A university institute for coast and forest research flies long survey lines over marsh, dunes and burnt woodland, where there is seldom a runway. It needs a small unmanned fixed-wing camera aircraft that it can build and mend itself, 30 a year for its field stations. The aircraft observes with a steerable camera, and at times carries other instruments. If the control link or the main supply fails, it must stop its engine and come down slowly by itself.

The stations already own launchers, which hold an aircraft by round pegs at its sides. It comes down on rough grass and should fly again the same day. Between flights the crew refuels and recharges it without opening it. It travels in a van, and works in sun, dust and light rain between −10 and 40 °C.

A middle price is right; easy repair matters more than finish. The maker is a small prototype workshop for metal, wood and plastics. It can't laminate fibre composites, and the volume doesn't pay for hardened tools.

| Need | Target or limit |
|---|---|
| Take-off mass | 100 kg at most |
| Empty mass | 70 kg at most |
| Payload | up to 15 kg, with less fuel if need be |
| Time in the air | 4 h with 4 kg of payload |
| Span; length | 4.2 m; 3.2 m at most |
| Longest piece in the van | 2.5 m |
| Flight load | 3.8 g, with a factor of 1.5 |
| Launcher | 8 g; 38 mm pegs, loaded at points 565 mm apart |
| Emergency descent | 5 m/s at most, without damage |
| Camera | endless turning; 10° up to 90° down; 60°/s |
| Supply | 28 V; 30 min after charging fails |

---

**Off and down without a runway**

I begin with the wing, because it sets the landing. A constant chord of 480 mm over a span of 3.81 m gives about 1.8 m². At 100 kg and a lift coefficient of 1.4 it stalls at √(981 / (0.61 × 1.8 × 1.4)), about 25 m/s. That is fast for rough grass, so a parachute is the way down there, and runners serve where a strip exists. Wheels would only be useful on the strip, since the launcher does the take-off.

A bought 7.3 m canopy lowers 100 kg at 4.2 m/s. That is 880 J, plus 120 J for the last 120 mm of sinking. Stiff legs that gave 20 mm would put 880 / 0.02 = 44 kN into the airframe. I hang the runners on two swinging legs with one oil-damped gas strut: 8 kN × 0.15 m × 85 % = 1,020 J. At 40 °C, though, thinner air makes it 4.2 × √(313 / 288) = 4.4 m/s and about 1,080 J. The strut must therefore damp at 8.5 kN or more, and the parts it loads be worked out for that. Fully sunk, the aircraft also leans nearly 3° further back on its runners. The propeller then clears the ground by only about 20 mm, and the camera ball by about 130 mm.

The strut pushes on the middle of the front cross tube. Each half carries 4 kN at 168 mm from its leg, 670 N m, and a little more because the runners stand further out. That is at least 375 MPa in a 28 × 5 mm tube. S355 would yield, so the cross tubes are quenched and tempered 42CrMo4, preheated for welding and stress-relieved after it.

**Where the propeller goes**

A propeller in front would throw exhaust oil on the camera and disturb the airspeed probe. A tailless pusher avoids that, but tolerates little shift of balance, and my loading moves the centre of mass between an estimated 18 and 26 % of the chord. So the engine sits behind the wing and two booms carry the tail past it. The booms stand 953 mm apart, and a 700 mm propeller clears them by about 100 mm. The parachute goes in the nose: 5 kg at 1.08 m balances most of the engine's 10.5 kg at 0.57 m.

With a lift-to-drag ratio of 9, cruising at 35 m/s takes 109 N × 35 = 3.8 kW, or 5.9 kW at the crank. An 18 kW two-stroke twin leaves about 8 m/s of climb; 10 kW would leave under 3, too little just after a launch on a hot day. At 0.5 kg/kWh it burns 4 litres an hour. Two moulded tanks hold 24 litres.

**A wing of tubes and sheet**

The workshop can't laminate, so tubes carry the bending and formed ASA sheet gives the shape. With a constant chord, one rib outline serves most of the span. At 3.8 g each wing's net lift is 1,520 N, taken at 975 mm out. The joiner ends at 520 mm, where the main spar sees 690 N m. In a 50.8 × 1.4 mm tube that is 265 MPa, and 400 with the factor: too much for 6061-T6, within 7075-T6, which yields at 455 or more. The joiner inside it is 47.6 × 6.35 mm in 6061-T6. It carries 1,375 N m at its saddle's face, 182 MPa, or 274 with the factor, just under the yield of 276. That leaves nothing for the tube's tolerance, the bend's own stresses or an error in the estimated lift, so it needs a thicker wall. It is bent for the dihedral. The main spar has no bolt hole; one M6 bolt through each rear spar holds the wing on.

ASA grows more than aluminium. Thin plywood formers between the ribs hold the 1.8 mm skins in shape and give as these grow.

**One frame for the heavy loads**

Wing joiner, launch pegs, rear leg and landing strut all meet at one 12 mm plywood frame, on an aluminium keel. The fuselage skin then needs no local strength. The launcher pulls 100 × 9.81 × 8 / 2 ≈ 3,925 N on each side of the peg tube. At the block's face, 162.5 mm inboard, that is 638 N m and 238 MPa in a 38 × 3 mm tube, again 7075-T6. Two M6 bolts hold each block, about 2 kN each, with 18 mm washers that press the plywood at 9 MPa. What it bears there, with the bolts' preload, has to be worked out; a metal strip under both heads would spread the load.

The canopy's bridle ends in an 8 mm plate across both joiners, over the balance point, so the aircraft hangs roughly level.

**Servos and the camera ball**

All five surfaces use the same servo and linkage, with 36 mm arms at both ends. The elevator is the worst: I estimate 1.8 N m at 38 m/s and 3.8 at 55, against 2 N m rated and 5.5 peak. The ailerons are shorter, and the rudders shorter still.

The ball turns in a yoke under the belly. A gear motor of 0.2 N m drives each axis through a 4:1 toothed belt, for about 0.7 N m at peak after losses; I count on 0.5. Reaching 60°/s in 0.1 s takes about 0.05 N m for 2 kg of ball and yoke; the rest is for bearings, leads, wind and the motor's own rotor. Pan runs in two 6805 bearings, tilt in two 6802. A slip ring makes the turning endless.

**Supply, leads and fuel**

A 300 W generator feeds a 28 V bus with a 363 Wh battery. Six servos at stall draw 24 A from a 30 A converter, each through its own fuse. The parachute release has its own cell and receiver, so it can stop the engine and open the lid when all else is dead. Tail leads run inside the booms, with a keyed connector wherever they cross a joint that comes apart. Fuel runs from the front tank through the rear one, a valve and a filter. Valve, charging socket and two switches are flush in the left side.

**Making and opening it**

At 30 a year, sheet forming needs only simple moulds, and suits large open shells. Curved pieces such as wing tips, fairings and boom pods are printed in nylon powder. Frames and most ribs are cut by laser, spars sawn from standard tube. The bearing blocks share one milled form.

The skeleton is built first, with the tanks inside; then the fuselage halves close over it. In the field the wings slide on and are bolted, the right boom is lifted on, the tailplane is plugged to its fin, and the left boom closes it in. Each surface's servo comes out through a screwed cover. The price is that a tank can't be replaced without cutting the airframe. Flexible fuel cells that fold in through the hatches must replace the moulded tanks, each in a smooth bay that bears it at launch. They may hold less, and the rear one's way in, past the bridle's plate, is to be tried.

**Against the brief**

- Take-off mass: met at 100 kg, by limiting fuel and payload.
- Empty mass: missed. 100 − 15 − 9 × 0.74 leaves about 78 kg; sheet and metal weigh more than laminate. Saving 8 kg would take laminate; will the stations accept 78 kg and, on top, the control surfaces' balance weights, which take their mass from the fuel?
- Payload: 15 kg met by weight, with at most 9 litres of fuel, since balance weights and pods take some of its mass, but missed for ordinary instruments. Two thirds must ride on the rear shelf, which has about 3 litres of room at most, so that share must be as dense as metal. Bulkier ones need two pods of equal weight under the wings, at the balance point and outboard of the booms, clear of the launcher; mounting and drag have to be worked out.
- Time in the air: 24 / 4 = 6 h estimated with the moulded tanks; to be tested. The flexible cells must hold at least 4 × 4 = 16 litres and, as the consumption is estimated, a quarter more: 20 litres.
- Span and length: met, 3.81 and 2.83 m.
- Van: met, 2.26 m for the fuselage without its propeller.
- Flight load: met for the main spar, 400 of 455 MPa; not shown for the joiner until its wall is thicker; the bonded wing is to be proof-loaded.
- Launcher: not shown yet for the plywood under the blocks' bolts. The peg is strong enough, but could bend up to 1.4 mm at the skin. A hole that left 0.5 mm would let it lean on the shell, so the hole and the collar round it are 42 mm wide, which leaves 2 mm all round; to be tested.
- Descent: 4.2 m/s, or 4.4 at 40 °C, met by the canopy's rating. Landing without damage needs the stronger strut and is then to be drop-tested, above all the propeller, with its 20 mm of clearance over rough grass, and the strut's lug welds, which lie where the cross tube bends most. The propeller is drilled for its bolts so that it lies level where compression stops it. How closely it stops there is to be tested: up to 30° off, its lower tip still stands at least 350 × (1 − sin 30°) = 175 mm higher.
- Camera: travel met; speed to be tested. Looking aft, legs and runners cross the picture, and the belly blocks the upward view ahead and aft. Can the stations work with that, or must ball and legs be placed anew?
- Supply: met; 363 / 300 = 1.2 h on a full battery.
- Refuelling and charging unopened: met.
- Easy repair: missed for the fuel tanks; the flexible cells and their bays have to be worked out.
- Flying again the same day: to be tested, with the canopy repacked.
- Engine stop and release after a failure: provided; to be tested.
- Heat, cold, dust and rain: to be tested, especially the bonds between skins and spars. Lithium-ion cells mustn't be charged below 0 °C; how the pack is warmed, or its charging held off, has to be worked out.
- Price: not costed; parts and hours have to be added up before release.

The control surfaces carry no balance weights, which saves mass at the tail but leaves flutter to be tested before the speed is raised. Flutter could break it up in the air, so each surface needs a weight ahead of its hinge before the first flight. How heavy each must be, and how its arm swings clear of the strip ahead of the hinge, has to be worked out; the heavier tail has to be balanced anew. The model below still lacks these weights, the flexible fuel cells, the pods, the joiner's thicker wall and the stronger strut, and can't be released without them.

design.py (build123d, millimetres) builds the pieces and their assembly, and ends with product, the parts list, where each made piece names the folder of its shop programs. Its other words: bodies: what moves as one, the first standing still; joins: how the copies of a body hold; joints: a tree, each at 0 in the pose drawn; loops: pins that close a linkage; couples: gears, screws, belts and cables; springs: their two ends; cables: drawn only; order: each copy with the way it comes from, and how far; show: about six seconds of the product at work; carries: the load of its use; yearly: how many are made in a year; spec: the ratings, loads, sizes and flows of such a product; drives: what moves each axis; tools: tool points with their payload; balances: it walks, flies, swims or balances. Part 1 of 5:

FILE: design.py
"""Twin-boom camera aircraft on skids, with a pusher engine and a pan-and-tilt ball."""

import functools
import math
from collections import namedtuple

from build123d import *


# Airframe sizes run from the tip of the nose: x to the left wing, y aft, z up from the fuselage's axis.
X, Y, Z = Vector(1, 0, 0), Vector(0, 1, 0), Vector(0, 0, 1)
STAND = Pos(0, 20, 537) * Rot(-2, 0, 0)  # it stands 2 degrees nose up on its skids
GLUE, PAINT, SEAM, SPIGOT = 0.2, 0.04, 1, 15  # bond line; coat; gap round hatches; length of bonded spigots
BUTT = 0.4 * GLUE  # each of two shells that are bonded edge to edge stops so far short of their middle

RADIUS, NOSE, WALL = 165, 430, 3
REAR = [(1500, 165, 0), (1570, 164, 1), (1640, 160, 5), (1705, 154, 11), (1770, 146, 19), (1860, 131, 30), (1950, 113, 40), (2030, 92, 50), (2085, 62, 62)]  # y, radius, centre
COWL_Y = 1770
HATCH_Y, HATCH_Z, HATCH_CORNER, HATCH_EDGE = (432, 1222), 33, 3, 12.2
HATCH_SCREW_Y, HATCH_SCREW_ANGLE = (472, 829, 1186), 15
HATCH_VENT, HATCH_VENT_AT = (16, 3), (617, 29)  # the slot in the hatch's right side; y, degrees above that side
REAR_HATCH_Y, REAR_HATCH_Z, REAR_HATCH_CORNER, REAR_SCREW_X, REAR_SCREW_Y = (1380, 1696), 138, 10, 78, (1400, 1538, 1676)  # between the wings, over the rear bay
LID_PLANE = Pos(0, HATCH_Y[0], 113) * Rot(4, 0, 0)
LID_HINGE, LID_OPENS = Vector(0, 60, 96), 70
LEAF_SCREW_Y, LEAF_SCREW_X, LEAF = (36, 100, 135), 13, 5
PORTS = [(76, 42), (76, -30)]  # static ports: y, degrees above the side
EYE_Z, EYE_D, EYE_FLOOR = -57, 58, 66  # the forward camera's recess
SWITCH_Y, SWITCH_D, DRAIN_Y, VENT = (780, 820), 16, (400, 1000, 1450), (60, 1352)  # stop and master switch; drains; the tanks' vent, x and y
CHARGE_Y, VALVE_Y = 740, 1338  # charging socket and fuel valve, flush in the left side like the switches
PANEL_Y = (*SWITCH_Y, CHARGE_Y, VALVE_Y)
BRIDLE_EYE, BRIDLE_NOTCH, BRIDLE_SLOT, BEAM_T = (1414, 153), (27, 5), 95, 8  # the bridle's eye, y and z; its ways out of the nose and into the rear hatch

# Frames and beams
NOSE_FRAME, LEG_FRAME, MAIN_FRAME, REAR_FRAME, FIREWALL = (428, 437), (844, 856), (1302, 1314), (1590, 1599), (1757, 1769)
FIREWALL_R, FIREWALL_Z, SHIELD, COWL_RING_R = 142.9, 19, 0.5, 130
KEEL_W, KEEL_H, KEEL_WALL, KEEL_TOP = 44, 35, 3, -118
KNEE_T, KNEE_BOLT_Y, KNEE_BOLT_Z = 12, (1550, 1578), -100
BAR, LONGERON, LONGERON_START, RAIL = 12, (111, -96), 330, (121, 49)
SILL_ANGLES, SILL_T, REAR_SILL_Z, REAR_SILL_T, REAR_SILL_LAP = (7.5, 11, 14.5, 18), 6, (124, 144), 4, 10
DECK_Z, DECK_T, TRAY_Y, TRAY_T = -90, 6, (650, 1170), 3
TRAY_Z, TRAY_SCREW_Y = RAIL[1] + BAR / 2, (670, 910, 1150)
SHELF_Y, SHELF_SCREW_Y, FORMER_Y = (1608, 1749), (1620, 1732), (244, 262)
LOOM, REAR_LOOM, FIRE_LOOM, DECK_LOOM = (25, 132), (92, 106), (22, 130), (36, 712)  # cable ways: power on the left, signals on the right
HOSE_WAY, GROMMET, VIDEO_AERIAL_AT = (22, 52), (9, 16), (-60, 478)
TANK_W, TANK_H, TANK_L, TANK_R, TANK_WALL = 270, 156, 350, 105, 3
TANK_Y, BUNG_X, BUNG_Y, STRAP_Y = (1068, 1535), -30, 114, (960, 1130, 1470, 1520)
TANK_PLAY, CHOCK, CHOCK_X = 4, (38, 48, 60), 71  # room round a moulded tank; the foam block whose three sizes fill the gaps at the tanks' ends
BATTERY_Y, BATTERY = 785, (200, 95, 80)
PARACHUTE_Y, PARACHUTE, PARACHUTE_FEET = 290, (180, 220, 185), [(x, y) for x in (-45, 45) for y in (-118, 118)]
PEG_Y, PEG_Z, PEG_D, PEG_REACH, PEG_BLOCK_X, PEG_BLEND, PEG_PLAY = 1278, -3, 38, 400, 110, 6, 2

# Wing, from its leading edge on the centre line. The section is near NACA 4415
DIHEDRAL, CHORD, SKIN = 2, 480, 1.8
WING = Pos(0, 1265, 71) * Rot(0, -DIHEDRAL, 0)
UPPER = [(0, 0), (0, 23), (80, 77), (240, 69), (CHORD, 2)]
LOWER = [(0, 0), (0, -27), (80, -28), (240, -8), (CHORD, -2)]
ROOT_X, TIP_X = 200, 1760
FAIRING = [(80, 46, 17, 5), (135, 38, 13, 3), (155, 16, 5, 1), (175, 4, 1, 0), (ROOT_X, 0, 0, 0)]  # x; growth ahead, below, above
TIP = [(TIP_X, 0, 480, 0, 1), (1790, 3, 480, -1, 0.98), (1820, 14, 480, -6, 0.93), (1850, 40, 479, -14, 0.81), (1875, 82, 478, -23, 0.65), (1893, 145, 476, -31, 0.45), (1905, 255, 470, -38, 0.18)]  # x, leading edge, trailing edge, droop, depth
NEST, TIP_NEST = Rot(-48, -2, -14) * Pos(-ROOT_X, 0, 0), Rot(-47, 0, 0) * Pos(-TIP_X, 0, 0)  # long printed pieces lie across the powder bed's diagonal
SPAR, REAR_SPAR, WING_LOOM = (100, 15), (307, 15), (205, 18)
# At 3.8 g and 100 kg the main spar carries 690 N m where the joiner ends: 265 MPa, and 400 at one and a half times that, in 7075-T6
SPAR_TUBE, JOINER_TUBE, REAR_SPAR_TUBE, REAR_JOINER_TUBE = (50.8, 1.4), (47.625, 6.35), (25.4, 1.4), (22.225, 3.175)
JOINER_REACH, JOINER_BEND, SADDLE_X = 520, 600, 60
RIB_X, SHORT_RIB_X, RIB_T = (740, 1012), (1190, 1560, 1730), 6
ROOT_RIB_T, PLUG_WAY = 12, 26  # the root rib hands the twist of wing and boom to the joiners, so its web has only a hole for the connector
FORMER_X, SHORT_FORMER_X, FORMER_T = (294, 382, 566, 652, 832, 920), (1100, 1262, 1465, 1645), 3  # they carry the skins between the ribs, and give as these grow with heat
NOSE_STRIP_X, NOSE_STRIP_Y = (ROOT_X + 1, TIP_X - SPIGOT - 1), (2.6, 5, 10)  # both skins lap on it
AILERON_X, AILERON_L, AILERON_Y, AILERON_Z, AILERON_SLOPE = 1380, 720, 375, 11, 6
AERIAL = Pos(1295, 165, 52) * Rot(-9, 0, 0)
BOOM_X, BOOM_Z, BOOM_TUBE, BOOM_Y, BOOM_L = 475, -49, (50, 2), 165, 1155
POD_Y, POD_R, POD_BOLTS, WING_BOLT_Z, BOOM_LOOM = (92, 460), 31, [(195, -12), (400, 0)], -4, (-16, 146)  # bolts: y, height of their land

FIN_X, _, FIN_FOOT = (WING * Pos(BOOM_X, 0, BOOM_Z)).position
TAIL_HINGE, FIN_FLAT, FIN_HALF = 2590, 2500, 16
FIN_Z, FIN_LE, FIN_TOP = (150, 462), (2360, 2454), 481
DORSAL = [(52, 2222), (70, 2265), (92, 2312), (120, 2344), (FIN_Z[0], FIN_LE[0])]  # z, leading edge
RUDDER_Z, RUDDER_L = 296, 352
TAIL_Y, TAIL_Z, TAIL_HALF, ELEVATOR_L = 2410, 381, 425, 840
TAIL_FOIL = [(0, 0), (0, 14), (45, 22), (TAIL_HINGE - TAIL_Y - SEAM, FIN_HALF)]
TAIL_SPAR_Y, TAIL_SPAR_TUBE, TAIL_RIB_X, TAIL_LOOM_Y = 32, (16, 1.5), 220, 122
TAIL_BOLT_Y, FIN_LOOM_Y = (2508, 2558), TAIL_Y + TAIL_LOOM_Y

FLAP_CHORD, FLAP_NOSE, FLAP_SPAR, PLY, FLAP_RIB_T = 105, 8, 24, 1, 3
FLAP_SLOPE = math.degrees(math.atan2(FIN_HALF - PLY, FLAP_CHORD - FLAP_NOSE))
POST, ARM, LINK, BALL_X = 12, 36, 90, 6.5  # the rod ends' plane lies beside the arms
HORN_GAP, HORN_CHEEK, HORN_FOOT, HORN_JAW = 9.1, 3, 39, 2
HORN_HALF = HORN_GAP / 2 + HORN_CHEEK
SERVO_HOLES, SERVO_SEAT, SERVO_RIB_T = [(x, y) for x in (-5, 5) for y in (-34, 14)], 16, 3  # standard 40 x 20 servo: holes 48 x 10
SERVO_PLATE_HOLES = [(25, -28), (25, 8)]
ACCESS, ACCESS_X, ACCESS_Y = (54, 60), 13, -LINK - 10  # the opening that a servo is changed through, and its middle from the hinge line
COVER_T, COVER_LAP = 2, 7
WING_PLUG, LEAD_PLUG = (20, 60), (13.8, 36)  # connectors at each joint that comes apart: diameter, length

# Engine bay
CRANK_Z, MOUNT_Z, MOUNT_PITCH, MOUNT_D, MOUNT_H, MOUNT_STUD = 70, 50, 120, 40, 30, 23
ENGINE_Y, CYLINDER_Y, HUB_Y, HUB_T, PROP_D, PROP_PCD = FIREWALL[1] + SHIELD + MOUNT_H, 1945, 2112, 40, 700, 60
BLISTER = [(1778, 8, 158, 6), (1795, 38, 150, 28), (1830, 62, 144, 50), (1890, 78, 140, 69), (1970, 84, 138, 77), (2040, 82, 134, 72), (2080, 70, 128, 58), (2098, 46, 126, 36)]  # y, half width, centre, half height
COWL_SCREW_Y, COWL_SCREW_ANGLES, COWL_WALL = 1781, (15, 60, 120, 165, 195, 240, 300, 345), 3
THROTTLE_AT, THROTTLE_IDLE = Vector(30, CYLINDER_Y, 150), -37
CYLINDER_WAY, PLUG_LEAD, FUEL_WAY = 130, (1872, CRANK_Z), (-90, 70)  # the cowl stands 17 off the fins; a notch in its parting line (y, z); a hole in the firewall (x, z)
ROTOR_BORE, ROTOR_HUB, ROTOR_KEY, STATOR_SPIGOT = 17, (2, 16), (5, 10), (50, 3)  # the hub's ends, ahead of the engine; key DIN 6885
SILENCER_X, SILENCER, SILENCER_TOP, SILENCER_SCREW, STUB, GASKET = 165, (50, 110, 30), 20, 26, (30, 1.5, 82), 1
HEAT_SHIELD, HEAT_SHIELD_BEND = (120, 25, 32, 30), 1  # length; reach outboard and inboard of the silencer's middle; height

# Camera ball, from its centre
BALL_AT, BALL_R, COLLAR_Z, YOKE_TOP, BELLY_HOLE = Vector(0, 589, -211), 80, 35, 117, 168
DRUM_HALF, YOKE_WALL, BALL_WALL = 46, (47, 53), 2.5
BIG_TEETH, SMALL_TEETH, BELT_CENTRES = 80, 20, 98.14  # GT2 belt, 300 long
TILT_MOTOR = (22, math.sqrt(BELT_CENTRES**2 - 22**2))
PLATE_Z, PLATE_T, DAMPER_H, DAMPERS = 152, 4, 25, [(x, y) for x in (-80, 80) for y in (-62, 62)]
FLANGE_PCD, HOUSING_PCD, HUB_PCD, DRUM_PCD, SLIP_RING_X, SLIP_RING_H = 40, 52, 27, 112, 36, 30
COVER_SCREWS, YOKE_SCREW, CAMERA_SCREW_Y, MOTOR_PITCH = [(-38, 62), (44, 62)], (62, 88), 28, 17
BELT_PLAY, PULLEY_LIFT = 0.75, 6.5  # a motor slides so far to tension its belt; from its face to its pulley
CAMERA_TOP, GYRO = 27, (20, 20, 6)  # the gyro is bonded on the camera block
PAN_HOME, TILT_HOME, HOME_GAP = (32, -32), (0, -40), 3  # a Hall switch and a magnet give each axis its zero

# Skids
PIVOT_Y, PIVOT_Z, PIVOT_D, BUSH_D, BRACKET_X = (870, 1328), -138, 16, 22, 35
LEG, STRUT_TOP_X, STRUT_FOOT_X, STRUT_TUBE, CROSS_TUBE, LEG_EYE = 400, 95, 178, (18, 2), (28, 5), (24, 22)
TRACK, RUNNER, AXLE_Z, RUNNER_Y, RUNNER_TIP, RUNNER_BEND = 416, (30, 15), 45, (900, 1636), (32, 92), 75
# Under its canopy 100 kg sinks at 4.2 m/s. With the skids' 120 of travel that is 1000 J, which the strut takes in its stroke at 8 kN and 85 % efficiency
DAMPER_EYE, DAMPER_EYE_W, DAMPER_WAY_Y, LUG, STROKE = (1285, -58), 17.6, 1250, (14, 27), 150  # its top eye (y, z) is on the main frame
KEEL_SLOT_Y, PIVOT_FAIRING = (1238, 1294), (15, 48, 12)  # the wedge ahead of each pivot: from, to, radius

# Equipment on the tray: centre x, y, and size
UNITS = {"Regulator": (62, 1100, (76, 96, 40)), "Servo converter": (62, 982, (60, 80, 25)), "Autopilot": (-62, 1095, (70, 100, 34)),
         "Satellite receiver": (-62, 970, (60, 56, 20)), "Command radio": (-62, 850, (70, 86, 28)), "Video transmitter": (-62, 720, (70, 86, 28))}
BOARDS = {"Power board": (62, 858, (84, 130)), "Turret board": (62, 715, (84, 100))}
SOCKETS, SOCKET_PITCH = {"Regulator": 3, "Servo converter": 4, "Autopilot": 5, "Satellite receiver": 1, "Command radio": 3, "Video transmitter": 4, "Ignition unit": 3, "Recovery unit": 4, "Fuel filter": 2}, 18
PLUGS = {"Power board": {**{name: (-30, y) for name, y in (("regulator", 50), ("battery", 38), ("servos", 26), ("autopilot", 13), ("radio", 1), ("video", -11), ("turret", -23), ("ignition", -48))}, "stop": (26, -52)},
         "Turret board": {"supply": (-30, 32), "command": (-30, 12), "data": (-30, -4), "pan": (-20, -40), "slip ring": (13, -40)}}
BOARD_T, BOARD_MARGIN, BOARD_LIFT, AUTOPILOT_LIFT, EAR = 2, 5, 8, 10, 7

CUT, KEEP = Mode.SUBTRACT, Mode.INTERSECT
PITCH = {3: 0.5, 4: 0.7, 5: 0.8, 6: 1, 8: 1.25, 10: 1.5}
Drill = namedtuple("Drill", "at along d depth tapped blind", defaults=(False, False))


# Features and frames of reference

def boss(d, at, along, length, mode=Mode.ADD):
    """A round boss, or a hole, from a point along a direction."""
    add(Solid.make_cylinder(d / 2, length, Plane(Vector(at), z_dir=along)), mode=mode)


def block(xs, ys, zs, mode=Mode.ADD, r=0, about=Axis.Z):
    """A pad or pocket between limits, its edges along one axis rounded."""
    box = Solid.make_box(xs[1] - xs[0], ys[1] - ys[0], zs[1] - zs[0], Plane((xs[0], ys[0], zs[0])))
    add(box.fillet(r, box.edges().filter_by(about)) if r else box, mode=mode)


def drill(holes):
    """Drilled and tapped holes; a blind one ends in the drill's point, or in a core hole three pitches deeper than its thread."""
    for h in holes:
        boss(h.d, h.at, h.along, h.depth, CUT)
        if h.blind and h.tapped:
            boss(h.d - PITCH[h.d], h.at, h.along, h.depth + 3 * PITCH[h.d], CUT)
        elif h.blind:
            add(Solid.make_cone(h.d / 2, 0, 0.3 * h.d, Plane(Vector(h.at) + h.along * h.depth, z_dir=h.along)), mode=CUT)


def countersink(at, out, depth):
    """Seat and clearance hole of an M3 countersunk screw."""
    add(Solid.make_cone(3.4, 1.7, 1.7, Plane(Vector(at), z_dir=-out)), mode=CUT)
    boss(3.4, at, -out, depth, CUT)


def facing(at, out):
    return Location(Plane(Vector(at), z_dir=out))


def spot(frame, *point):
    return (frame * Pos(*point)).position


def heading(frame, way):
    return spot(frame, way) - frame.position


def flip(v):
    v = Vector(v)
    return Vector(-v.X, v.Y, v.Z)


def other_side(holes):
    return [h._replace(at=flip(h.at), along=flip(h.along)) for h in holes]


def mirrored(place):
    """The place on the right side of a piece that is its own mirror image in x."""
    return Location(Plane(flip(place.position), x_dir=-flip(heading(place, X)), z_dir=flip(heading(place, Z))))


def pair(*places):
    return [*places, *map(mirrored, places)]


def circle_of(count, d, start=0):
    return [(d / 2 * math.cos(a), d / 2 * math.sin(a)) for a in (math.radians(start + 360 * k / count) for k in range(count))]


def across(y):
    """The plane square to the fuselage at y, facing forward."""
    return Plane.XZ.offset(-y)


def on_face(body, point, way):
    """The place, z outward, where a ray from inside a body leaves it."""
    at, out = max(body.find_intersection_points(Axis(point, way)), key=lambda hit: hit[0].dot(way))
    return facing(at, out * math.copysign(1, out.dot(way)))


def other_hand(piece):
    with BuildPart() as p:
        add(piece)
        mirror(about=Plane.YZ, mode=Mode.REPLACE)
    return p.part


def nested(piece, nest):
    with BuildPart() as p:
        with Locations(nest):
            add(piece)
    return p.part


def turned(profile, holes=()):
    """A piece turned about z from its (radius, z) outline."""
    with BuildPart() as p:
        with BuildSketch(Plane.XZ):
            Polygon(*profile, align=None)
        revolve(axis=Axis.Z)
        drill(holes)
    return p.part


def tube(size, length, holes=()):
    """A length of tube along y."""
    with BuildPart() as p:
        with BuildSketch(across(0)):
            Circle(size[0] / 2)
            Circle(size[0] / 2 - size[1], mode=CUT)
        extrude(amount=-length)
        drill(holes)
    return p.part


def bar(w, h, length, holes=()):
    """A length of bar along y."""
    with BuildPart() as p:
        with BuildSketch(across(0)):
            Rectangle(w, h)
        extrude(amount=-length)
        drill(holes)
    return p.part


# Outer bodies

def nose_point(turn, inset=0):
    """Radius and y on the nose, and the outward normal there; turn runs from 0 at the tip to 90."""
    s, c = math.sin(math.radians(turn)), math.cos(math.radians(turn))
    normal = Vector(s / RADIUS, -c / NOSE).normalized()
    return Vector(RADIUS * s, NOSE * (1 - c)) - normal * inset, normal


def on_hull(y, angle):
    """A place on the skin, z outward, so many degrees above the left side."""
    point, normal = nose_point(math.degrees(math.acos(1 - min(y, NOSE) / NOSE)))
    return Rot(0, -angle, 0) * facing((point.X, y, 0), normal)


@functools.cache
def hull(inset=0):
    with BuildPart() as p:
        with BuildSketch():
            with BuildLine():
                turns = range(0, 91, 5)
                ends = [X * (RADIUS - inset * NOSE / RADIUS), Y * (NOSE - inset * RADIUS / NOSE)]
                nose = Edge.make_spline([nose_point(turn, inset)[0] for turn in turns], ends, parameters=[math.radians(turn) for turn in turns], scale=False)
                add(nose)
                Polyline(nose @ 1, (RADIUS - inset, REAR[0][0]), (0, REAR[0][0]), nose @ 0)
            make_face()
        revolve(axis=Axis.Y)
        for y, r, z in REAR:
            with BuildSketch(across(y)):
                with Locations((0, z)):
                    Circle(r - inset)
        loft()
    return p.part


@functools.cache
def blister(inset=0):
    with BuildPart() as p:
        for k, (y, w, z, h) in enumerate(BLISTER):
            with BuildSketch(across(y + inset * ((k == 0) - (k == len(BLISTER) - 1)))):
                with Locations((0, z)):
                    Ellipse(w - inset, h - inset)
        loft()
    return p.part


def bezier(points, t):
    points = [Vector(q) for q in points]
    while len(points) > 2:
        points = [a + (b - a) * t for a, b in zip(points, points[1:])]
    return points[0] + (points[1] - points[0]) * t, (points[1] - points[0]).normalized()


def camber(points, inset=0, end=1, back=None):
    """One face of an aerofoil from its leading edge aft, moved inward by inset, and run on straight to back."""
    steps = [end * k / 20 for k in range(21)]
    inward = math.copysign(1, points[1][1]) * inset
    curve = Edge.make_spline([q + t.cross(Z) * inward for q, t in (bezier(points, s) for s in steps)], parameters=steps)
    return [curve, Edge.make_line(curve @ 1, (back, (curve @ 1).Y))] if back else [curve]


def foil(upper, lower=None, inset=0, end=1, back=None):
    """A whole aerofoil section."""
    a, b = camber(upper, inset, end, back), camber(lower or [(u, -v) for u, v in upper], inset, end, back)
    return Face(Wire([*a, Edge.make_line(a[-1] @ 1, b[-1] @ 1), *b]))


def skin_section(points, back=None):
    a, b = camber(points, back=back), camber(points, SKIN, back=back)
    side = math.copysign(1, points[1][1])
    return Face(Wire([*a, Edge.make_line(a[-1] @ 1, b[-1] @ 1), *b, Edge.make_line(a[0] @ 0, b[0] @ 0)])).split(Plane(Y * side * BUTT, z_dir=Y * side))


def wing_room(inset=SKIN + GLUE, end=0.95):
    return foil(UPPER, LOWER, inset, end)


def wing_height(points, y, inset=0):
    return camber(points, inset)[0].intersect(Edge.make_line((y, -100), (y, 100)))[0].Y


def fin_nose(lead, half=FIN_HALF):
    return [(lead, 0), (lead, 0.75 * half), (lead + 0.35 * (FIN_FLAT - lead), half), (FIN_FLAT, half)]


def fin_lead(z):
    return FIN_LE[0] + (FIN_LE[1] - FIN_LE[0]) * (z - FIN_Z[0]) / (FIN_Z[1] - FIN_Z[0])


def fin_plane(z):
    return Plane((0, 0, z), x_dir=Y, z_dir=-Z)


def fin_section(z, inset=0, back=TAIL_HINGE - SEAM, lead=None, half=FIN_HALF):
    return fin_plane(z) * foil(fin_nose(lead or fin_lead(z), half), inset=inset, back=back)


# Fuselage skin

def hatch_opening(gap=0):
    """The opening of both top hatches, as seen from the side."""
    front = spot(LID_PLANE, 0, 30 - HATCH_Y[0], 0)
    with BuildSketch() as s:
        Polygon((front.Y, front.Z), (HATCH_Y[0], LID_PLANE.position.Z), (HATCH_Y[0], HATCH_Z), (HATCH_Y[1], HATCH_Z), (HATCH_Y[1], 200), (front.Y, 200), align=None)
        fillet(s.vertices().group_by(Axis.Y)[0], HATCH_CORNER)
    return s.sketch


def rear_opening(gap=0):
    """The rear hatch's opening or, less its seam, the hatch, as seen from the side."""
    with BuildSketch() as s:
        with Locations((sum(REAR_HATCH_Y) / 2, REAR_HATCH_Z + gap / 2)):
            RectangleRounded(REAR_HATCH_Y[1] - REAR_HATCH_Y[0] - 2 * gap, 80, REAR_HATCH_CORNER, align=(Align.CENTER, Align.MIN))
    return s.sketch


def side_holes():
    """Routed holes in the fuselage's side: y, z, diameter."""
    through = lambda yz, d: (*tuple(spot(WING, 135, *yz))[1:], d)
    return [through(SPAR, 52), through(REAR_SPAR, 27), through(WING_LOOM, PLUG_WAY), (PEG_Y, PEG_Z, PEG_D + 2 * PEG_PLAY), *[(y, PIVOT_Z, 30) for y in PIVOT_Y]]


def normal_hole(place, d, depth=WALL, above=2, **kind):
    return Drill(spot(place, 0, 0, above), -heading(place, Z), d, depth + above + (0 if kind else 2), **kind)


def leaf_places(y):
    r = nose_point(math.degrees(math.acos(1 - y / NOSE)))[0].X
    return pair(on_hull(y, 90 - math.degrees(math.asin(LEAF_SCREW_X / r))))


VENT_PLACE = on_face(hull(), (*VENT, 0), -Z)
KEY_WAY, KEY_WAY_D = on_hull(DAMPER_EYE[0], math.degrees(math.asin(DAMPER_EYE[1] / (RADIUS - WALL / 2)))), 26  # the gas strut's bolt comes out here


def half_holes(left):
    holes = [Drill((0, -2, 0), Y, 12.2, 10), Drill((0, 0, EYE_Z), Y, EYE_D + 2 * GLUE, 80), Drill((0, BALL_AT.Y, -RADIUS - 2), Z, BELLY_HOLE, 40),
             Drill((0, DAMPER_WAY_Y, -RADIUS - 2), Z, 60, 12), normal_hole(leaf_places(LEAF_SCREW_Y[0])[0], 3.4),
             *[normal_hole(on_hull(*port), 6) for port in PORTS], *[normal_hole(on_hull(y, -86), 4) for y in DRAIN_Y]]
    return holes + [normal_hole(KEY_WAY, KEY_WAY_D), *[normal_hole(on_hull(y, 0), SWITCH_D + 0.2) for y in PANEL_Y], normal_hole(VENT_PLACE, 6)] * left


@functools.cache
def fuselage_half(left):
    with BuildPart() as p:
        add(hull())
        add(hull(WALL), mode=CUT)
        block((BUTT, 200), (-10, COWL_Y), (-200, 200), KEEP)
        with BuildSketch(Plane.YZ):
            add(hatch_opening())
            add(rear_opening())
            for y, z, d in side_holes():
                with Locations((y, z)):
                    Circle(d / 2)
        extrude(amount=200, both=True, mode=CUT)
        drill(half_holes(left))
    return p.part


def make_left_fuselage_half():
    return fuselage_half(True)


def make_right_fuselage_half():
    return other_hand(fuselage_half(False))


def hatch_screws():
    return pair(*[on_hull(y, HATCH_SCREW_ANGLE) for y in HATCH_SCREW_Y])


def make_main_hatch():
    with BuildPart() as p:
        with BuildSketch(across(HATCH_Y[0] + SEAM)):
            Circle(RADIUS)
            Circle(RADIUS - WALL, mode=CUT)
            edge = Vector(2 * RADIUS, 0).rotate(Axis.Z, HATCH_EDGE)
            Polygon((0, 0), (edge.X, edge.Y), (0, 2 * RADIUS), (-edge.X, edge.Y), align=None, mode=KEEP)
        extrude(amount=-(HATCH_Y[1] - HATCH_Y[0] - 2 * SEAM))
        block((-BRIDLE_NOTCH[0] / 2, BRIDLE_NOTCH[0] / 2), (HATCH_Y[0], HATCH_Y[0] + SEAM + BRIDLE_NOTCH[1]), (0, RADIUS + 1), CUT)
        out = X.rotate(Axis.Y, HATCH_VENT_AT[1] - 180)
        with BuildSketch(Plane(out * (RADIUS + 1) + Y * HATCH_VENT_AT[0], x_dir=out.cross(Y), z_dir=out)):
            SlotOverall(*HATCH_VENT)
        extrude(amount=-WALL - 2, mode=CUT)
        drill(normal_hole(s, 4.5) for s in hatch_screws())
    return p.part


REAR_HATCH_SCREWS = pair(*[on_face(hull(), (REAR_SCREW_X, y, 0), Z) for y in REAR_SCREW_Y])


def make_rear_hatch():
    """Opens the bay of the rear tank, the fuel filter, the bridle's eye and the payload shelf"""
    with BuildPart() as p:
        add(hull())
        add(hull(WALL), mode=CUT)
        extrude(Plane.YZ * rear_opening(SEAM), 200, both=True, mode=KEEP)
        block((-BRIDLE_NOTCH[0] / 2, BRIDLE_NOTCH[0] / 2), (REAR_HATCH_Y[0] - 20, REAR_HATCH_Y[0] + BRIDLE_SLOT), (0, RADIUS + 1), CUT, r=10)
        drill(normal_hole(s, 4.5) for s in REAR_HATCH_SCREWS)
    return p.part


def make_rear_sill():
    """Frames the rear hatch's opening from inside, and laps the seam of the fuselage's halves"""
    (front, back), lap = REAR_HATCH_Y, REAR_SILL_LAP
    with BuildPart() as p:
        add(hull(WALL + GLUE))
        add(hull(WALL + GLUE + REAR_SILL_T), mode=CUT)
        block((-200, 200), (front - lap, back + lap), (REAR_SILL_Z[0], 200), KEEP)
        block((-200, 200), (front + lap, back - lap), (REAR_SILL_Z[1], 200), CUT)
        for s in REAR_HATCH_SCREWS:
            boss(10, spot(s, 0, 0, -WALL - 1), -heading(s, Z), 6.5)
        drill(normal_hole(s, 5, 12) for s in REAR_HATCH_SCREWS)
    return p.part


def make_pivot_fairing():
    """The wedge on the belly ahead of a leg's eye."""
    near, far, r = PIVOT_FAIRING
    with BuildPart() as p:
        for y, half, z in ((-near, r, 0), (-far, r / 3, 1.2 - r / 3)):
            with BuildSketch(across(y)):
                with Locations((0, z)):
                    Circle(half)
        loft()
        boss(2 * RADIUS + GLUE, (0, 0, -RADIUS), -Y, far + 1, CUT)
    return p.part


LID_FRAME = LID_PLANE * Pos(0, 0, SEAM)


def lid_holes():
    return [normal_hole(LID_FRAME.inverse() * s, 3.4) for y in LEAF_SCREW_Y[1:] for s in leaf_places(y)]


def make_parachute_lid():
    with BuildPart() as p:
        with Locations(LID_FRAME.inverse()):
            add(hull())
            add(hull(WALL), mode=CUT)
        split(bisect_by=Plane(LID_FRAME.inverse() * Pos(0, HATCH_Y[0] - 0.5, 0) * Rot(90, 0, 0)))
        split(bisect_by=Plane.XY)
        drill(lid_holes())
    return p.part


def cowl_screws():
    """Places on the cowl's pads, z outward."""
    return [Pos(0, COWL_SCREW_Y, FIREWALL_Z) * Rot(0, -a, 0) * facing((145.6 + 1.3 * math.sin(math.radians(a)), 0, 0), X) for a in COWL_SCREW_ANGLES]


@functools.cache
def cowl(upper):
    with BuildPart() as p:
        add(hull())
        if upper:
            add(blister())
            add(blister(COWL_WALL), mode=CUT)
        for s in cowl_screws():
            boss(11, s.position, -heading(s, Z), 3)
        add(hull(COWL_WALL), mode=CUT)
        with BuildSketch(Plane.YZ):
            parting = [(y, z + (0.25 if upper else -0.25)) for y, z in ((COWL_Y + 0.5, FIREWALL_Z), (1795, FIREWALL_Z), (1860, CRANK_Z), (2200, CRANK_Z))]
            Polygon(*parting, *[(y, 300 if upper else -200) for y, _ in (parting[-1], parting[0])], align=None)
        extrude(amount=200, both=True, mode=KEEP)
        boss(CYLINDER_WAY, (-200, CYLINDER_Y, CRANK_Z), X, 400, CUT)
        block((-200, 200), (PLUG_LEAD[0] - 6, CYLINDER_Y), (PLUG_LEAD[1] - 6, PLUG_LEAD[1] + 6), CUT, r=5, about=Axis.X)
        boss(100, (0, 2070, CRANK_Z), Y, 40, CUT)
        for s in cowl_screws():
            boss(4.5, s.position, -heading(s, Z), 7, CUT)
        if upper:
            with BuildSketch(Plane.YZ):  # cooling slots
                with Locations((2003, 158), (2058, 156)):
                    SlotOverall(36, 20, rotation=90)
            extrude(amount=120, both=True, mode=CUT)
            for s in (1, -1):  # air intakes
                with BuildSketch(Plane((s * 30, 1868, 170), x_dir=Y, z_dir=(s * 0.75, 0, 0.66))):
                    Ellipse(32, 14)
                extrude(amount=60, mode=CUT)
    return p.part


def make_upper_cowl():
    return cowl(True)


def make_lower_cowl():
    return cowl(False)


def make_cowl_ring():
    """Lies behind the fire shield, and takes the cowl's screws"""
    face = FIREWALL[1] + SHIELD
    with BuildPart() as p:
        add(hull(WALL + GLUE))
        block((-200, 200), (face, COWL_SCREW_Y + 8), (-200, 200), KEEP)
        boss(2 * COWL_RING_R, (0, face, FIREWALL_Z), Y, 40, CUT)
        for s in (1, -1):
            boss(19, (s * RAIL[0], face, RAIL[1]), Y, 2, CUT)
        for s in cowl_screws():
            boss(5, s.position, -heading(s, Z), 20, CUT)
    return p.part


# Nose fittings

def make_nose_block():
    """Carries the probe, the forward camera's recess and the lid's hinge screws."""
    with BuildPart() as p:
        boss(EYE_D, (0, 0, EYE_Z), Y, EYE_FLOOR + 8)
        add(hull(), mode=KEEP)
        with BuildPart():
            add(hull(WALL + GLUE))
            block((-100, 100), (0, 48), (-100, 100), KEEP)
            for s in (1, -1):
                boss(34, (s * 38, 30, 8), Y, 20, CUT)
        boss(EYE_D - 6, (0, 0, EYE_Z), Y, EYE_FLOOR, CUT)
        boss(34.3, (0, EYE_FLOOR, EYE_Z), Y, 2, CUT)
        boss(28.3, (0, EYE_FLOOR, EYE_Z), Y, 8, CUT)
        for s in (1, -1):
            boss(2.3, (s * 22, EYE_FLOOR + 8, EYE_Z), -Y, 7, CUT)
        boss(12.2, (0, 0, 0), Y, 22, CUT)
        boss(8.3, (0, 0, 0), Y, 50, CUT)
        drill(normal_hole(s, 2.3, 12) for s in leaf_places(LEAF_SCREW_Y[0]))
    return p.part


PROBE_BASE = [(4.05, -20), (5.5, -20), (6, -19.5), (6, 0), (15, 0), (15, 3), (6, 19), (4.05, 19)]
PITOT_HEAD = [(4.05, 0), (5.5, 0), (6, 0.5), (6, 51), (3, 58), (1.5, 58), (1.5, 30), (4.05, 30)]
PROBE_TUBE, PROBE_Y, PITOT_Y = (8, 2), (-94, 60), -66


def make_probe_base():
    return turned(PROBE_BASE)


def make_probe_tube():
    return tube(PROBE_TUBE, PROBE_Y[1] - PROBE_Y[0])


def make_pitot_head():
    return turned(PITOT_HEAD)


def disc(d, t):
    with BuildPart() as p:
        with BuildSketch():
            Circle(d / 2)
        extrude(amount=t)
    return p.part


def make_nose_window():
    return disc(34, 2)


SPRING_R, SPRING_WIRE, SPRING_HALF, SPRING_LEG = 6, 2, 8, 24
SPRING_LEGS = [(-7, 218, 1), (7, 26, -1)]  # x, heading in degrees, side of the coil


def spring_leg(x, angle, side):
    way = Vector(0, math.cos(math.radians(angle)), math.sin(math.radians(angle)))
    return Vector(x, 0, 0) + X.cross(way) * side * SPRING_R, way


def hinge_leaf(ys, knuckles, screws, leg, bed, hooks=False):
    """One leaf of the lid's strap hinge, bedded on the nose."""
    with BuildPart() as p:
        add(hull(-LEAF))
        block((-22, 22), ys, (40, 200), KEEP, r=6)
        boss(17, LID_HINGE - X * 30, X, 60, CUT)
        near = min(ys, key=lambda y: abs(y - LID_HINGE.Y))
        root = on_hull(near + math.copysign(9, near - LID_HINGE.Y), 90).position
        for x in knuckles:
            with BuildSketch(Plane.YZ.offset(x)):
                with Locations((LID_HINGE.Y, LID_HINGE.Z)):
                    Circle(6.5)
                SlotArc(Edge.make_line((LID_HINGE.Y, LID_HINGE.Z), (root.Y, root.Z + 1)), 11)
            extrude(amount=3.3, both=True)
        start, way = spring_leg(*leg)
        boss(7, LID_HINGE + start + way * 11, way, SPRING_LEG - 8)
        add(hull(-bed), mode=CUT)
        boss(SPRING_WIRE + 0.3, LID_HINGE + start, way, SPRING_LEG + 1, CUT)
        boss(6.3 if hooks else 6.1, LID_HINGE - X * 30, X, 60, CUT)
        if hooks:
            with BuildSketch(Plane(LID_HINGE, x_dir=-way, z_dir=X)):
                Rectangle(10, 6.3, align=(Align.MIN, Align.CENTER))
            extrude(amount=30, both=True, mode=CUT)
        for s in screws:
            boss(6.5, spot(s, 0, 0, LEAF - 0.5), heading(s, Z), 8, CUT)
            drill([normal_hole(s, 3.4, 0, LEAF)])
    return p.part


def make_hinge_base():
    return hinge_leaf((24, 54), (18.7, -18.7), leaf_places(LEAF_SCREW_Y[0]), SPRING_LEGS[0], GLUE / 2)


def make_hinge_strap():
    """Its knuckles are hooks, open ahead: once the lid is unlatched and lifted, the wind draws it off the pin and the spring's leg"""
    return hinge_leaf((72, 150), (11.7, -11.7), [s for y in LEAF_SCREW_Y[1:] for s in leaf_places(y)], SPRING_LEGS[1], GLUE, hooks=True)


def make_lid_spring():
    with BuildPart() as p:
        boss(2 * SPRING_R + SPRING_WIRE, X * -SPRING_HALF, X, 2 * SPRING_HALF)
        boss(2 * SPRING_R - SPRING_WIRE, X * -SPRING_HALF, X, 2 * SPRING_HALF, CUT)
        for leg in SPRING_LEGS:
            boss(SPRING_WIRE - 0.02, *spring_leg(*leg), SPRING_LEG)
    return p.part


LATCH = Location(Plane((0, NOSE_FRAME[1] - SERVO_SEAT, 92), x_dir=X, z_dir=-Y))  # the latch servo's output
LATCH_ROLLER = [(1.6, 0), (3, 0), (3, 8), (1.6, 8)]


def make_latch_roller():
    return turned(LATCH_ROLLER)


def make_latch_keeper():
    """Hangs under the lid; the roller swings sideways out of its curved slot"""
    y, z = LATCH.position.Y, LATCH.position.Z
    with BuildPart() as p:
        block((-25, 25), (y - 30, y - 3), (152, 170))
        block((-14, 8), (y - 9, y - 3), (z + ARM - 11, 170), r=3, about=Axis.Y)
        add(hull(WALL + GLUE), mode=KEEP)
        with BuildSketch(across(y)):
            SlotArc(Edge.make_circle(ARM, Plane((0, z, 0)), 60, 92), 6.3)
            ramp = [Vector(r, 0).rotate(Axis.Z, a) + Y * z for r, a in ((ARM - 3, 87), (ARM - 5, 72), (ARM, 72))]  # draws the lid down
            Polygon(*[(q.X, q.Y) for q in ramp], align=None)
        extrude(amount=12, mode=CUT)
    return p.part


# Frames, beams and decks

def sill_outline():
    outer = [Vector(RADIUS - WALL - 0.1, 0).rotate(Axis.Z, a) for a in SILL_ANGLES]
    inward = Vector(-SILL_T, 0).rotate(Axis.Z, sum(SILL_ANGLES) / len(SILL_ANGLES))
    return [(q.X, q.Y) for q in (*outer, outer[-1] + inward, outer[0] + inward)]


def sill_holes():
    return [normal_hole(s * Pos(0, 0, -WALL), 4, SILL_T + 1, 0.5, tapped=True) for s in hatch_screws()[:3]]


def make_left_sill():
    with BuildPart() as p:
        with BuildSketch(across(NOSE_FRAME[0])):
            Polygon(*sill_outline(), align=None)
        extrude(amount=NOSE_FRAME[0] - MAIN_FRAME[1])
        drill(sill_holes())
    return p.part


def make_right_sill():
    return other_hand(make_left_sill())


def make_longeron():
    return bar(BAR, BAR, MAIN_FRAME[1] - LONGERON_START)


RAIL_L = FIREWALL[0] - NOSE_FRAME[0]
RAIL_HOLES = [*[Drill((0, y - NOSE_FRAME[0], BAR / 2), -Z, 4, BAR, True) for y in TRAY_SCREW_Y + SHELF_SCREW_Y], Drill((0, RAIL_L, 0), -Y, 6, 14, True, True)]


def make_rail():
    """Runs through every frame; the firewall is bolted to its end."""
    return bar(BAR, BAR, RAIL_L, RAIL_HOLES)


KEEL_HOLES = [Drill((-KEEL_W / 2, y, PIVOT_Z - KEEL_TOP), X, d, KEEL_W) for ys, d in ((PIVOT_Y, BUSH_D + 0.1), (KNEE_BOLT_Y, 6.2)) for y in ys]


def keel_slot():
    """The gas strut's way through the keel's back."""
    with BuildSketch() as s:
        with Locations((0, sum(KEEL_SLOT_Y) / 2)):
            RectangleRounded(KEEL_W - 2 * KEEL_WALL - 0.4, KEEL_SLOT_Y[1] - KEEL_SLOT_Y[0], 11)
    return s.sketch


def make_keel():
    with BuildPart() as p:
        with BuildSketch(across(LEG_FRAME[0])):
            Rectangle(KEEL_W, KEEL_H, align=(Align.CENTER, Align.MAX))
            with Locations((0, -KEEL_WALL)):
                Rectangle(KEEL_W - 2 * KEEL_WALL, KEEL_H, align=(Align.CENTER, Align.MAX), mode=CUT)
        extrude(amount=LEG_FRAME[0] - REAR_FRAME[1])
        extrude(keel_slot(), -KEEL_WALL, mode=CUT)
        drill(KEEL_HOLES)
    return p.part


KNEE_X = (KEEL_W - KNEE_T) / 2 - KEEL_WALL
KNEE_HOLES = [*[Drill((KNEE_T / 2, y, PIVOT_Z), -X, 6, KNEE_T, True) for y in KNEE_BOLT_Y], Drill((0, FIREWALL[0], KNEE_BOLT_Z), -Y, 6, 14, True, True)]


def make_keel_knee():
    """Carries the keel on under the rear tank, and up to the firewall."""
    front, back, top, low = KNEE_BOLT_Y[0] - 12, FIREWALL[0], KEEL_TOP - KEEL_WALL - 0.5, KEEL_TOP - KEEL_H + 3
    with BuildPart() as p:
        with BuildSketch(Plane.YZ) as s:
            Polygon((front, top), (front, low), (REAR_FRAME[1], low), (back - 55, low + 13), (back, top + 2), (back, KNEE_BOLT_Z + 12), (back - 24, KNEE_BOLT_Z + 12), (back - 56, top), align=None)
            fillet([v for v in s.vertices() if v.X < back], 6)
        extrude(amount=KNEE_T / 2, both=True)
        drill(KNEE_HOLES)
    return p.part


# Milled blocks: bore, its height over the foot, radius round it, width, the foot's ends and thickness, bolts. The foot lies toward -y
Pillow = namedtuple("Pillow", "bore height r width foot t bolts")
JOINER_SADDLE = Pillow(47.8, spot(WING, 0, *SPAR).Y - MAIN_FRAME[1], 30, 20, (-46, 46), 16, (-38, 38))
REAR_SADDLE = Pillow(22.4, REAR_FRAME[0] - spot(WING, 0, *REAR_SPAR).Y, 16, 20, (-32, 32), 12, (-25, 25))
PEG_BLOCK = Pillow(38.2, MAIN_FRAME[0] - PEG_Y, 27, 20, (-43, 43), 14, (-36, 36))
LEG_BRACKET = Pillow(BUSH_D + 0.1, PIVOT_Y[0] - LEG_FRAME[1], 15, 20, (-15, 54), 9, (25, 45))
RUNNER_BLOCK = Pillow(PIVOT_D + 0.05, AXLE_Z - RUNNER[1], 17, RUNNER[0], (-17, 17), 0, (-10, 10))
STRUT_BLOCK = Pillow(10, MAIN_FRAME[0] - DAMPER_EYE[0], 14, 12, (-51, 31), 12, (-44, -24, 24))
PEG_SET_SCREW = Vector(0, 0.5, 0.866)


def pillow_holes(size):
    holes = [Drill((0, -size.height, z), Y, 6, size.t or 14, True, not size.t) for z in size.bolts]
    return holes + [Drill(PEG_SET_SCREW * (size.r + 0.5), -PEG_SET_SCREW, 6, 10, True)] * (size == PEG_BLOCK)


def pillow(size):
    with BuildPart() as p:
        with BuildSketch(Plane.YZ) as s:
            with BuildLine():
                low, high = size.foot
                step = size.t - size.height
                side = lambda end, r: [(-size.height, end), (step, end), (step, r), (0, r)] if abs(end) > abs(r) else [(-size.height, end), (0, r)]
                Polyline(*side(low, -size.r)[::-1], *side(high, size.r))
                ThreePointArc((0, size.r), (size.r, 0), (0, -size.r))
            make_face()
            if inner := [v for v in s.vertices() if abs(v.X - step) < 0.01 and abs(abs(v.Y) - size.r) < 0.01]:
                fillet(inner, 4.5)
            Circle(size.bore / 2, mode=CUT)
        extrude(amount=size.width / 2, both=True)
        drill(pillow_holes(size))
    return p.part


def make_joiner_saddle():
    return pillow(JOINER_SADDLE)


def make_rear_saddle():
    return pillow(REAR_SADDLE)


def make_peg_block():
    return pillow(PEG_BLOCK)


def make_leg_bracket():
    return pillow(LEG_BRACKET)


def make_runner_block():
    return pillow(RUNNER_BLOCK)


def strut_block_holes(tapped):
    """The strut's bolt passes through the left block and is screwed into the right one, so that it has no nut to lose."""
    return [*pillow_holes(STRUT_BLOCK), Drill(X * STRUT_BLOCK.width / 2, -X, STRUT_BLOCK.bore + 0.1 * (not tapped), STRUT_BLOCK.width, tapped)]


def make_strut_block():
    return pillow(STRUT_BLOCK._replace(bore=strut_block_holes(False)[-1].d))


def make_tapped_strut_block():
    return pillow(STRUT_BLOCK)


STRUT_BLOCK_X = (DAMPER_EYE_W + 0.4 + STRUT_BLOCK.width) / 2
STRUT_BLOCKS = pair(Pos(STRUT_BLOCK_X, *DAMPER_EYE) * Rot(0, 0, 180))
JOINER_SADDLES = pair(WING * Pos(SADDLE_X, *SPAR))
REAR_SADDLES = pair(WING * Pos(SADDLE_X, *REAR_SPAR) * Rot(0, 0, 180))
PEG_BLOCKS = pair(Pos(PEG_BLOCK_X, PEG_Y, PEG_Z) * Rot(0, 0, 180))
LEG_BRACKETS = [s for y in PIVOT_Y for s in pair(Pos(BRACKET_X, y, PIVOT_Z))]


def foot_bolts(size, places, through):
    """Where the bolts of blocks bear, beyond a frame of that thickness."""
    return [s * facing((0, -size.height - through, z), -Y) for s in places for z in size.bolts]


FRAME_BOLTS = {"leg": foot_bolts(LEG_BRACKET, LEG_BRACKETS[:2], 12), "rear": foot_bolts(REAR_SADDLE, REAR_SADDLES, 9),
               "main": foot_bolts(LEG_BRACKET, LEG_BRACKETS[2:], 12) + foot_bolts(JOINER_SADDLE, JOINER_SADDLES, 12) + foot_bolts(PEG_BLOCK, PEG_BLOCKS, 12) + foot_bolts(STRUT_BLOCK, STRUT_BLOCKS, 12),
               "firewall": pair(*[facing((x, FIREWALL[1] + SHIELD, z), Y) for x, z in (RAIL, (KNEE_X, KNEE_BOLT_Z))])}
FRAME_HOLES = {name: [Drill(s.position, -heading(s, Z), 6.6, 12.5) for s in bolts] for name, bolts in FRAME_BOLTS.items()}


def frame_blank(radius=RADIUS - WALL - GLUE, z=0, keel=True, rear=False):
    """A frame's outline with its ways for the beams."""
    with BuildSketch() as s:
        with Locations((0, z)):
            Circle(radius)
        for side in (1, -1):
            with Locations(*[(side * x, h) for x, h in (RAIL, LONGERON)[: 2 - rear]]):
                Rectangle(BAR + 0.3, BAR + 0.3, mode=CUT)
            if not rear:
                middle = sum(SILL_ANGLES) / len(SILL_ANGLES)
                with Locations(Rot(0, 0, 90 - side * (90 - middle)) * Pos(RADIUS - WALL - SILL_T - 0.9, 0)):
                    Rectangle(20, 30, align=(Align.MIN, Align.CENTER), mode=CUT)
        if keel:
            with Locations((0, KEEL_TOP + 0.1)):
                Rectangle(KEEL_W + 0.3, 60, align=(Align.CENTER, Align.MAX), mode=CUT)
    return s.sketch


def windows(*holes):
    """Round windows (x, z, diameter) on both sides of a frame."""
    for x, z, d in holes:
        with Locations(*{(x, z), (-x, z)}):
            Circle(d / 2, mode=CUT)


def ears(place, size, z=3):
    return [place * Pos(0, s * (size[1] / 2 + EAR), z) for s in (1, -1)]


# Units on the frames: place, the ways that their sockets and their top face, and size
FRAME_UNITS = {"Ignition unit": ((0, FIREWALL[1] + SHIELD, -62), (Z, Y), (44, 60, 26)), "Recovery unit": ((0, NOSE_FRAME[1], -58), (Z, Y), (40, 80, 26)),
               "Fuel filter": ((BEAM_T / 2, 1490, 108), (-Z, X), (26, 40, 26))}
FRAME_PLACES = {name: Location(Plane(point, x_dir=sockets, z_dir=top)) for name, (point, (sockets, top), _) in FRAME_UNITS.items()}
IGNITION_SCREWS, RECOVERY_SCREWS, FILTER_SCREWS = [ears(FRAME_PLACES[name], size) for name, (_, _, size) in FRAME_UNITS.items()]
FIREWALL_HOLES = FRAME_HOLES["firewall"] + [Drill(spot(s, 0, 0, -3 - SHIELD), -Y, 2.5, 12) for s in IGNITION_SCREWS]
LATCH_SERVO = LATCH * Rot(0, 0, -90)
LATCH_PLATE_SCREWS = [LATCH_SERVO * facing((x, y, -SERVO_SEAT - SERVO_RIB_T), -Z) for x, y in SERVO_PLATE_HOLES]
T_NUT_D = 5.5
NOSE_FRAME_HOLES = [Drill(spot(s, 0, 0, -SERVO_RIB_T), -Y, T_NUT_D, 9) for s in LATCH_PLATE_SCREWS + RECOVERY_SCREWS]


def make_nose_frame():
    with BuildPart() as p:
        with BuildSketch(across(NOSE_FRAME[1])):
            add(frame_blank(keel=False))
            windows((0, 5, 70), (108, -10, 44), (75, 95, 30))
            with Locations((-10, LATCH.position.Z)):
                RectangleRounded(58, 24, 3, mode=CUT)
            with Locations((0, LATCH.position.Z + ARM / 2)):
                SlotOverall(ARM + 16, 16, rotation=90, mode=CUT)
            with Locations((0, RADIUS - WALL)):
                Rectangle(BRIDLE_NOTCH[0], 2 * BRIDLE_NOTCH[1], mode=CUT)
        extrude(amount=NOSE_FRAME[1] - NOSE_FRAME[0])
        drill(NOSE_FRAME_HOLES)
    return p.part


def make_leg_frame():
    with BuildPart() as p:
        with BuildSketch(across(LEG_FRAME[1])):
            add(frame_blank())
            with Locations((0, TRAY_Z - 0.3)):
                Rectangle(400, 200, align=(Align.CENTER, Align.MIN), mode=CUT)
            SlotOverall(220, 50, mode=CUT)
        extrude(amount=LEG_FRAME[1] - LEG_FRAME[0])
        drill(FRAME_HOLES["leg"])
    return p.part


def make_main_frame():
    with BuildPart() as p:
        with BuildSketch(across(MAIN_FRAME[1])):
            add(frame_blank())
            windows((*LOOM, 30), (*HOSE_WAY, 14))
        extrude(amount=MAIN_FRAME[1] - MAIN_FRAME[0])
        drill(FRAME_HOLES["main"])
    return p.part


def tank_section(inset=0):
    with BuildSketch() as s:
        with Locations((0, KEEL_TOP + TANK_H / 2)):
            Rectangle(TANK_W - 2 * inset, TANK_H - 2 * inset)
        fillet(s.vertices().group_by(Axis.Y)[0], TANK_R - inset)
        fillet(s.vertices().group_by(Axis.Y)[-1], 24 - inset)
    return s.sketch

def make_rear_frame():
    with BuildPart() as p:
        with BuildSketch(across(REAR_FRAME[1])):
            add(frame_blank(159.5, 2.4, rear=True))
            add(tank_section(-TANK_PLAY), mode=CUT)
            with Locations(*[(s * RAIL[0], RAIL[1] - BAR / 2) for s in (1, -1)]):
                Rectangle(BAR + 0.3, BAR, mode=CUT)
            with Locations((0, REAR_SILL_Z[0] - GLUE / 2)):
                Rectangle(400, 100, align=(Align.CENTER, Align.MIN), mode=CUT)
            windows((*REAR_LOOM, 22), (*FUEL_WAY, 12))
        extrude(amount=REAR_FRAME[1] - REAR_FRAME[0])
        drill(FRAME_HOLES["rear"])
    return p.part


JOINER_AT, REAR_JOINER_AT = [(WING.position.Y + y, WING.position.Z + z + JOINER_BEND * (1 / math.cos(math.radians(DIHEDRAL)) - 1)) for y, z in (SPAR, REAR_SPAR)]  # their middles
BEAM_SINK = 1.5
BEAM_HOLES = [Drill((BEAM_T / 2, *BRIDLE_EYE), -X, 12, BEAM_T), *[Drill(spot(s, 0, 0, -3), -X, 3, BEAM_T, True) for s in FILTER_SCREWS]]


def make_bridle_beam():
    """Spans both joiners, and holds the bridle's eye over the centre of mass that the aircraft has with its canopy out."""
    hub, rear, eye, ring, rim, fork = Vector(JOINER_AT), Vector(REAR_JOINER_AT), Vector(BRIDLE_EYE), 34, RADIUS - BRIDLE_EYE[1], 25
    tangent = lambda a, b, drop, side: (b - a).normalized().rotate(Axis.Z, side * math.degrees(math.acos(drop / (b - a).length)))
    low, high = rear + (13, -fork), rear + (13, fork)
    under, over, ahead = tangent(hub, low, ring, -1), tangent(eye, high, rim, 1), tangent(hub, eye, ring - rim, 1)
    with BuildPart() as p:
        with BuildSketch(Plane.YZ):
            with BuildLine():
                Polyline(hub + under * ring, low, high, eye + over * rim)
                RadiusArc(eye + over * rim, eye + ahead * rim, -rim)
                Line(eye + ahead * rim, hub + ahead * ring)
                ThreePointArc(hub + ahead * ring, hub - X * ring, hub + under * ring)
            make_face()
            for centre, d in ((hub, JOINER_TUBE[0] + 2 * GLUE), (hub + (62, 14), 44)):
                with Locations(centre):
                    Circle(d / 2, mode=CUT)
            with Locations(rear + X * 15):
                SlotCenterToCenter(30, REAR_JOINER_TUBE[0] + 0.3, mode=CUT)
        extrude(amount=BEAM_T / 2, both=True)
        drill(BEAM_HOLES)
        chamfer([e for e in p.edges().filter_by(GeomType.CIRCLE) if abs(e.radius - BEAM_HOLES[0].d / 2) < 0.01], BEAM_SINK)
    return p.part


MOUNTS = [(x * MOUNT_PITCH / 2, MOUNT_Z + z * MOUNT_PITCH / 2) for x in (1, -1) for z in (1, -1)]
FIRE_WAYS = [FIRE_LOOM, (-FIRE_LOOM[0], FIRE_LOOM[1]), FUEL_WAY]


def fire_disc(y, t, holes):
    with BuildPart() as p:
        with BuildSketch(across(y)):
            with Locations((0, FIREWALL_Z)):
                Circle(FIREWALL_R)
            with Locations(*MOUNTS):
                Circle(5, mode=CUT)
            with Locations(*FIRE_WAYS):
                Circle(GROMMET[1] / 2, mode=CUT)
        extrude(amount=-t)
        drill(holes)
    return p.part


def make_firewall():
    return fire_disc(FIREWALL[0], FIREWALL[1] - FIREWALL[0], FIREWALL_HOLES)


def make_fire_shield():
    return fire_disc(FIREWALL[1], SHIELD, [h if h.d > 4 else Drill(h.at, Y, 4, SHIELD) for h in FIREWALL_HOLES])


def make_camera_deck():
    with BuildPart() as p:
        with BuildSketch(Plane.XY.offset(DECK_Z)):
            with Locations((0, (NOSE_FRAME[1] + LEG_FRAME[0]) / 2)):
                Rectangle(2 * LONGERON[0] + 30, LEG_FRAME[0] - NOSE_FRAME[1] - 0.3)
            with Locations((0, BALL_AT.Y)):
                Circle(BELLY_HOLE / 2, mode=CUT)
                with Locations((0, BELT_CENTRES - 10)):
                    SlotOverall(56, 36, rotation=90, mode=CUT)
                with Locations(*DAMPERS):
                    Circle(2.75, mode=CUT)
            with Locations(DECK_LOOM):
                Circle(7, mode=CUT)
            with Locations(VIDEO_AERIAL_AT):
                Circle(3.3, mode=CUT)
            with Locations(*[(s * (BATTERY[0] / 2 + 0.5), BATTERY_Y) for s in (1, -1)]):
                Rectangle(6, 28, mode=CUT)
            with Locations(*[(s * BRACKET_X, LEG_FRAME[0]) for s in (1, -1)]):
                RectangleRounded(22, 20, 3, mode=CUT)
        extrude(amount=DECK_T)
    return p.part


FLOOR_HOLES = [Drill((x, PARACHUTE_Y + y, DECK_Z + DECK_T), -Z, T_NUT_D, DECK_T) for x, y in PARACHUTE_FEET]


def make_parachute_floor():
    with BuildPart() as p:
        with BuildSketch(Plane.XY.offset(DECK_Z)):
            edge = [(76, 158), (112, 260), (126, 340), (126, NOSE_FRAME[0] - 0.15)]
            Polygon(*edge, *[(-x, y) for x, y in edge[::-1]], align=None)
        extrude(amount=DECK_T)
        drill(FLOOR_HOLES)
    return p.part


def make_floor_former():
    """Beds the parachute's floor on the belly, under the ejector."""
    wall = 4
    with BuildPart() as p:
        add(hull(WALL + GLUE))
        block((-200, 200), FORMER_Y, (-200, DECK_Z), KEEP)
        with BuildPart(mode=CUT):
            add(hull(WALL + GLUE + wall))
            block((-200, 200), (FORMER_Y[0] + wall, FORMER_Y[1] + 1), (-200, DECK_Z - wall), KEEP)
        boss(14, on_hull(FORMER_Y[0], -90).position + Z * 2, Y, FORMER_Y[1] - FORMER_Y[0], CUT)  # lets water run aft
    return p.part


def board_holes(name):
    x, y, (w, l) = BOARDS[name]
    return [(a * (w / 2 - BOARD_MARGIN), b * (l / 2 - BOARD_MARGIN)) for a in (1, -1) for b in (1, -1)]
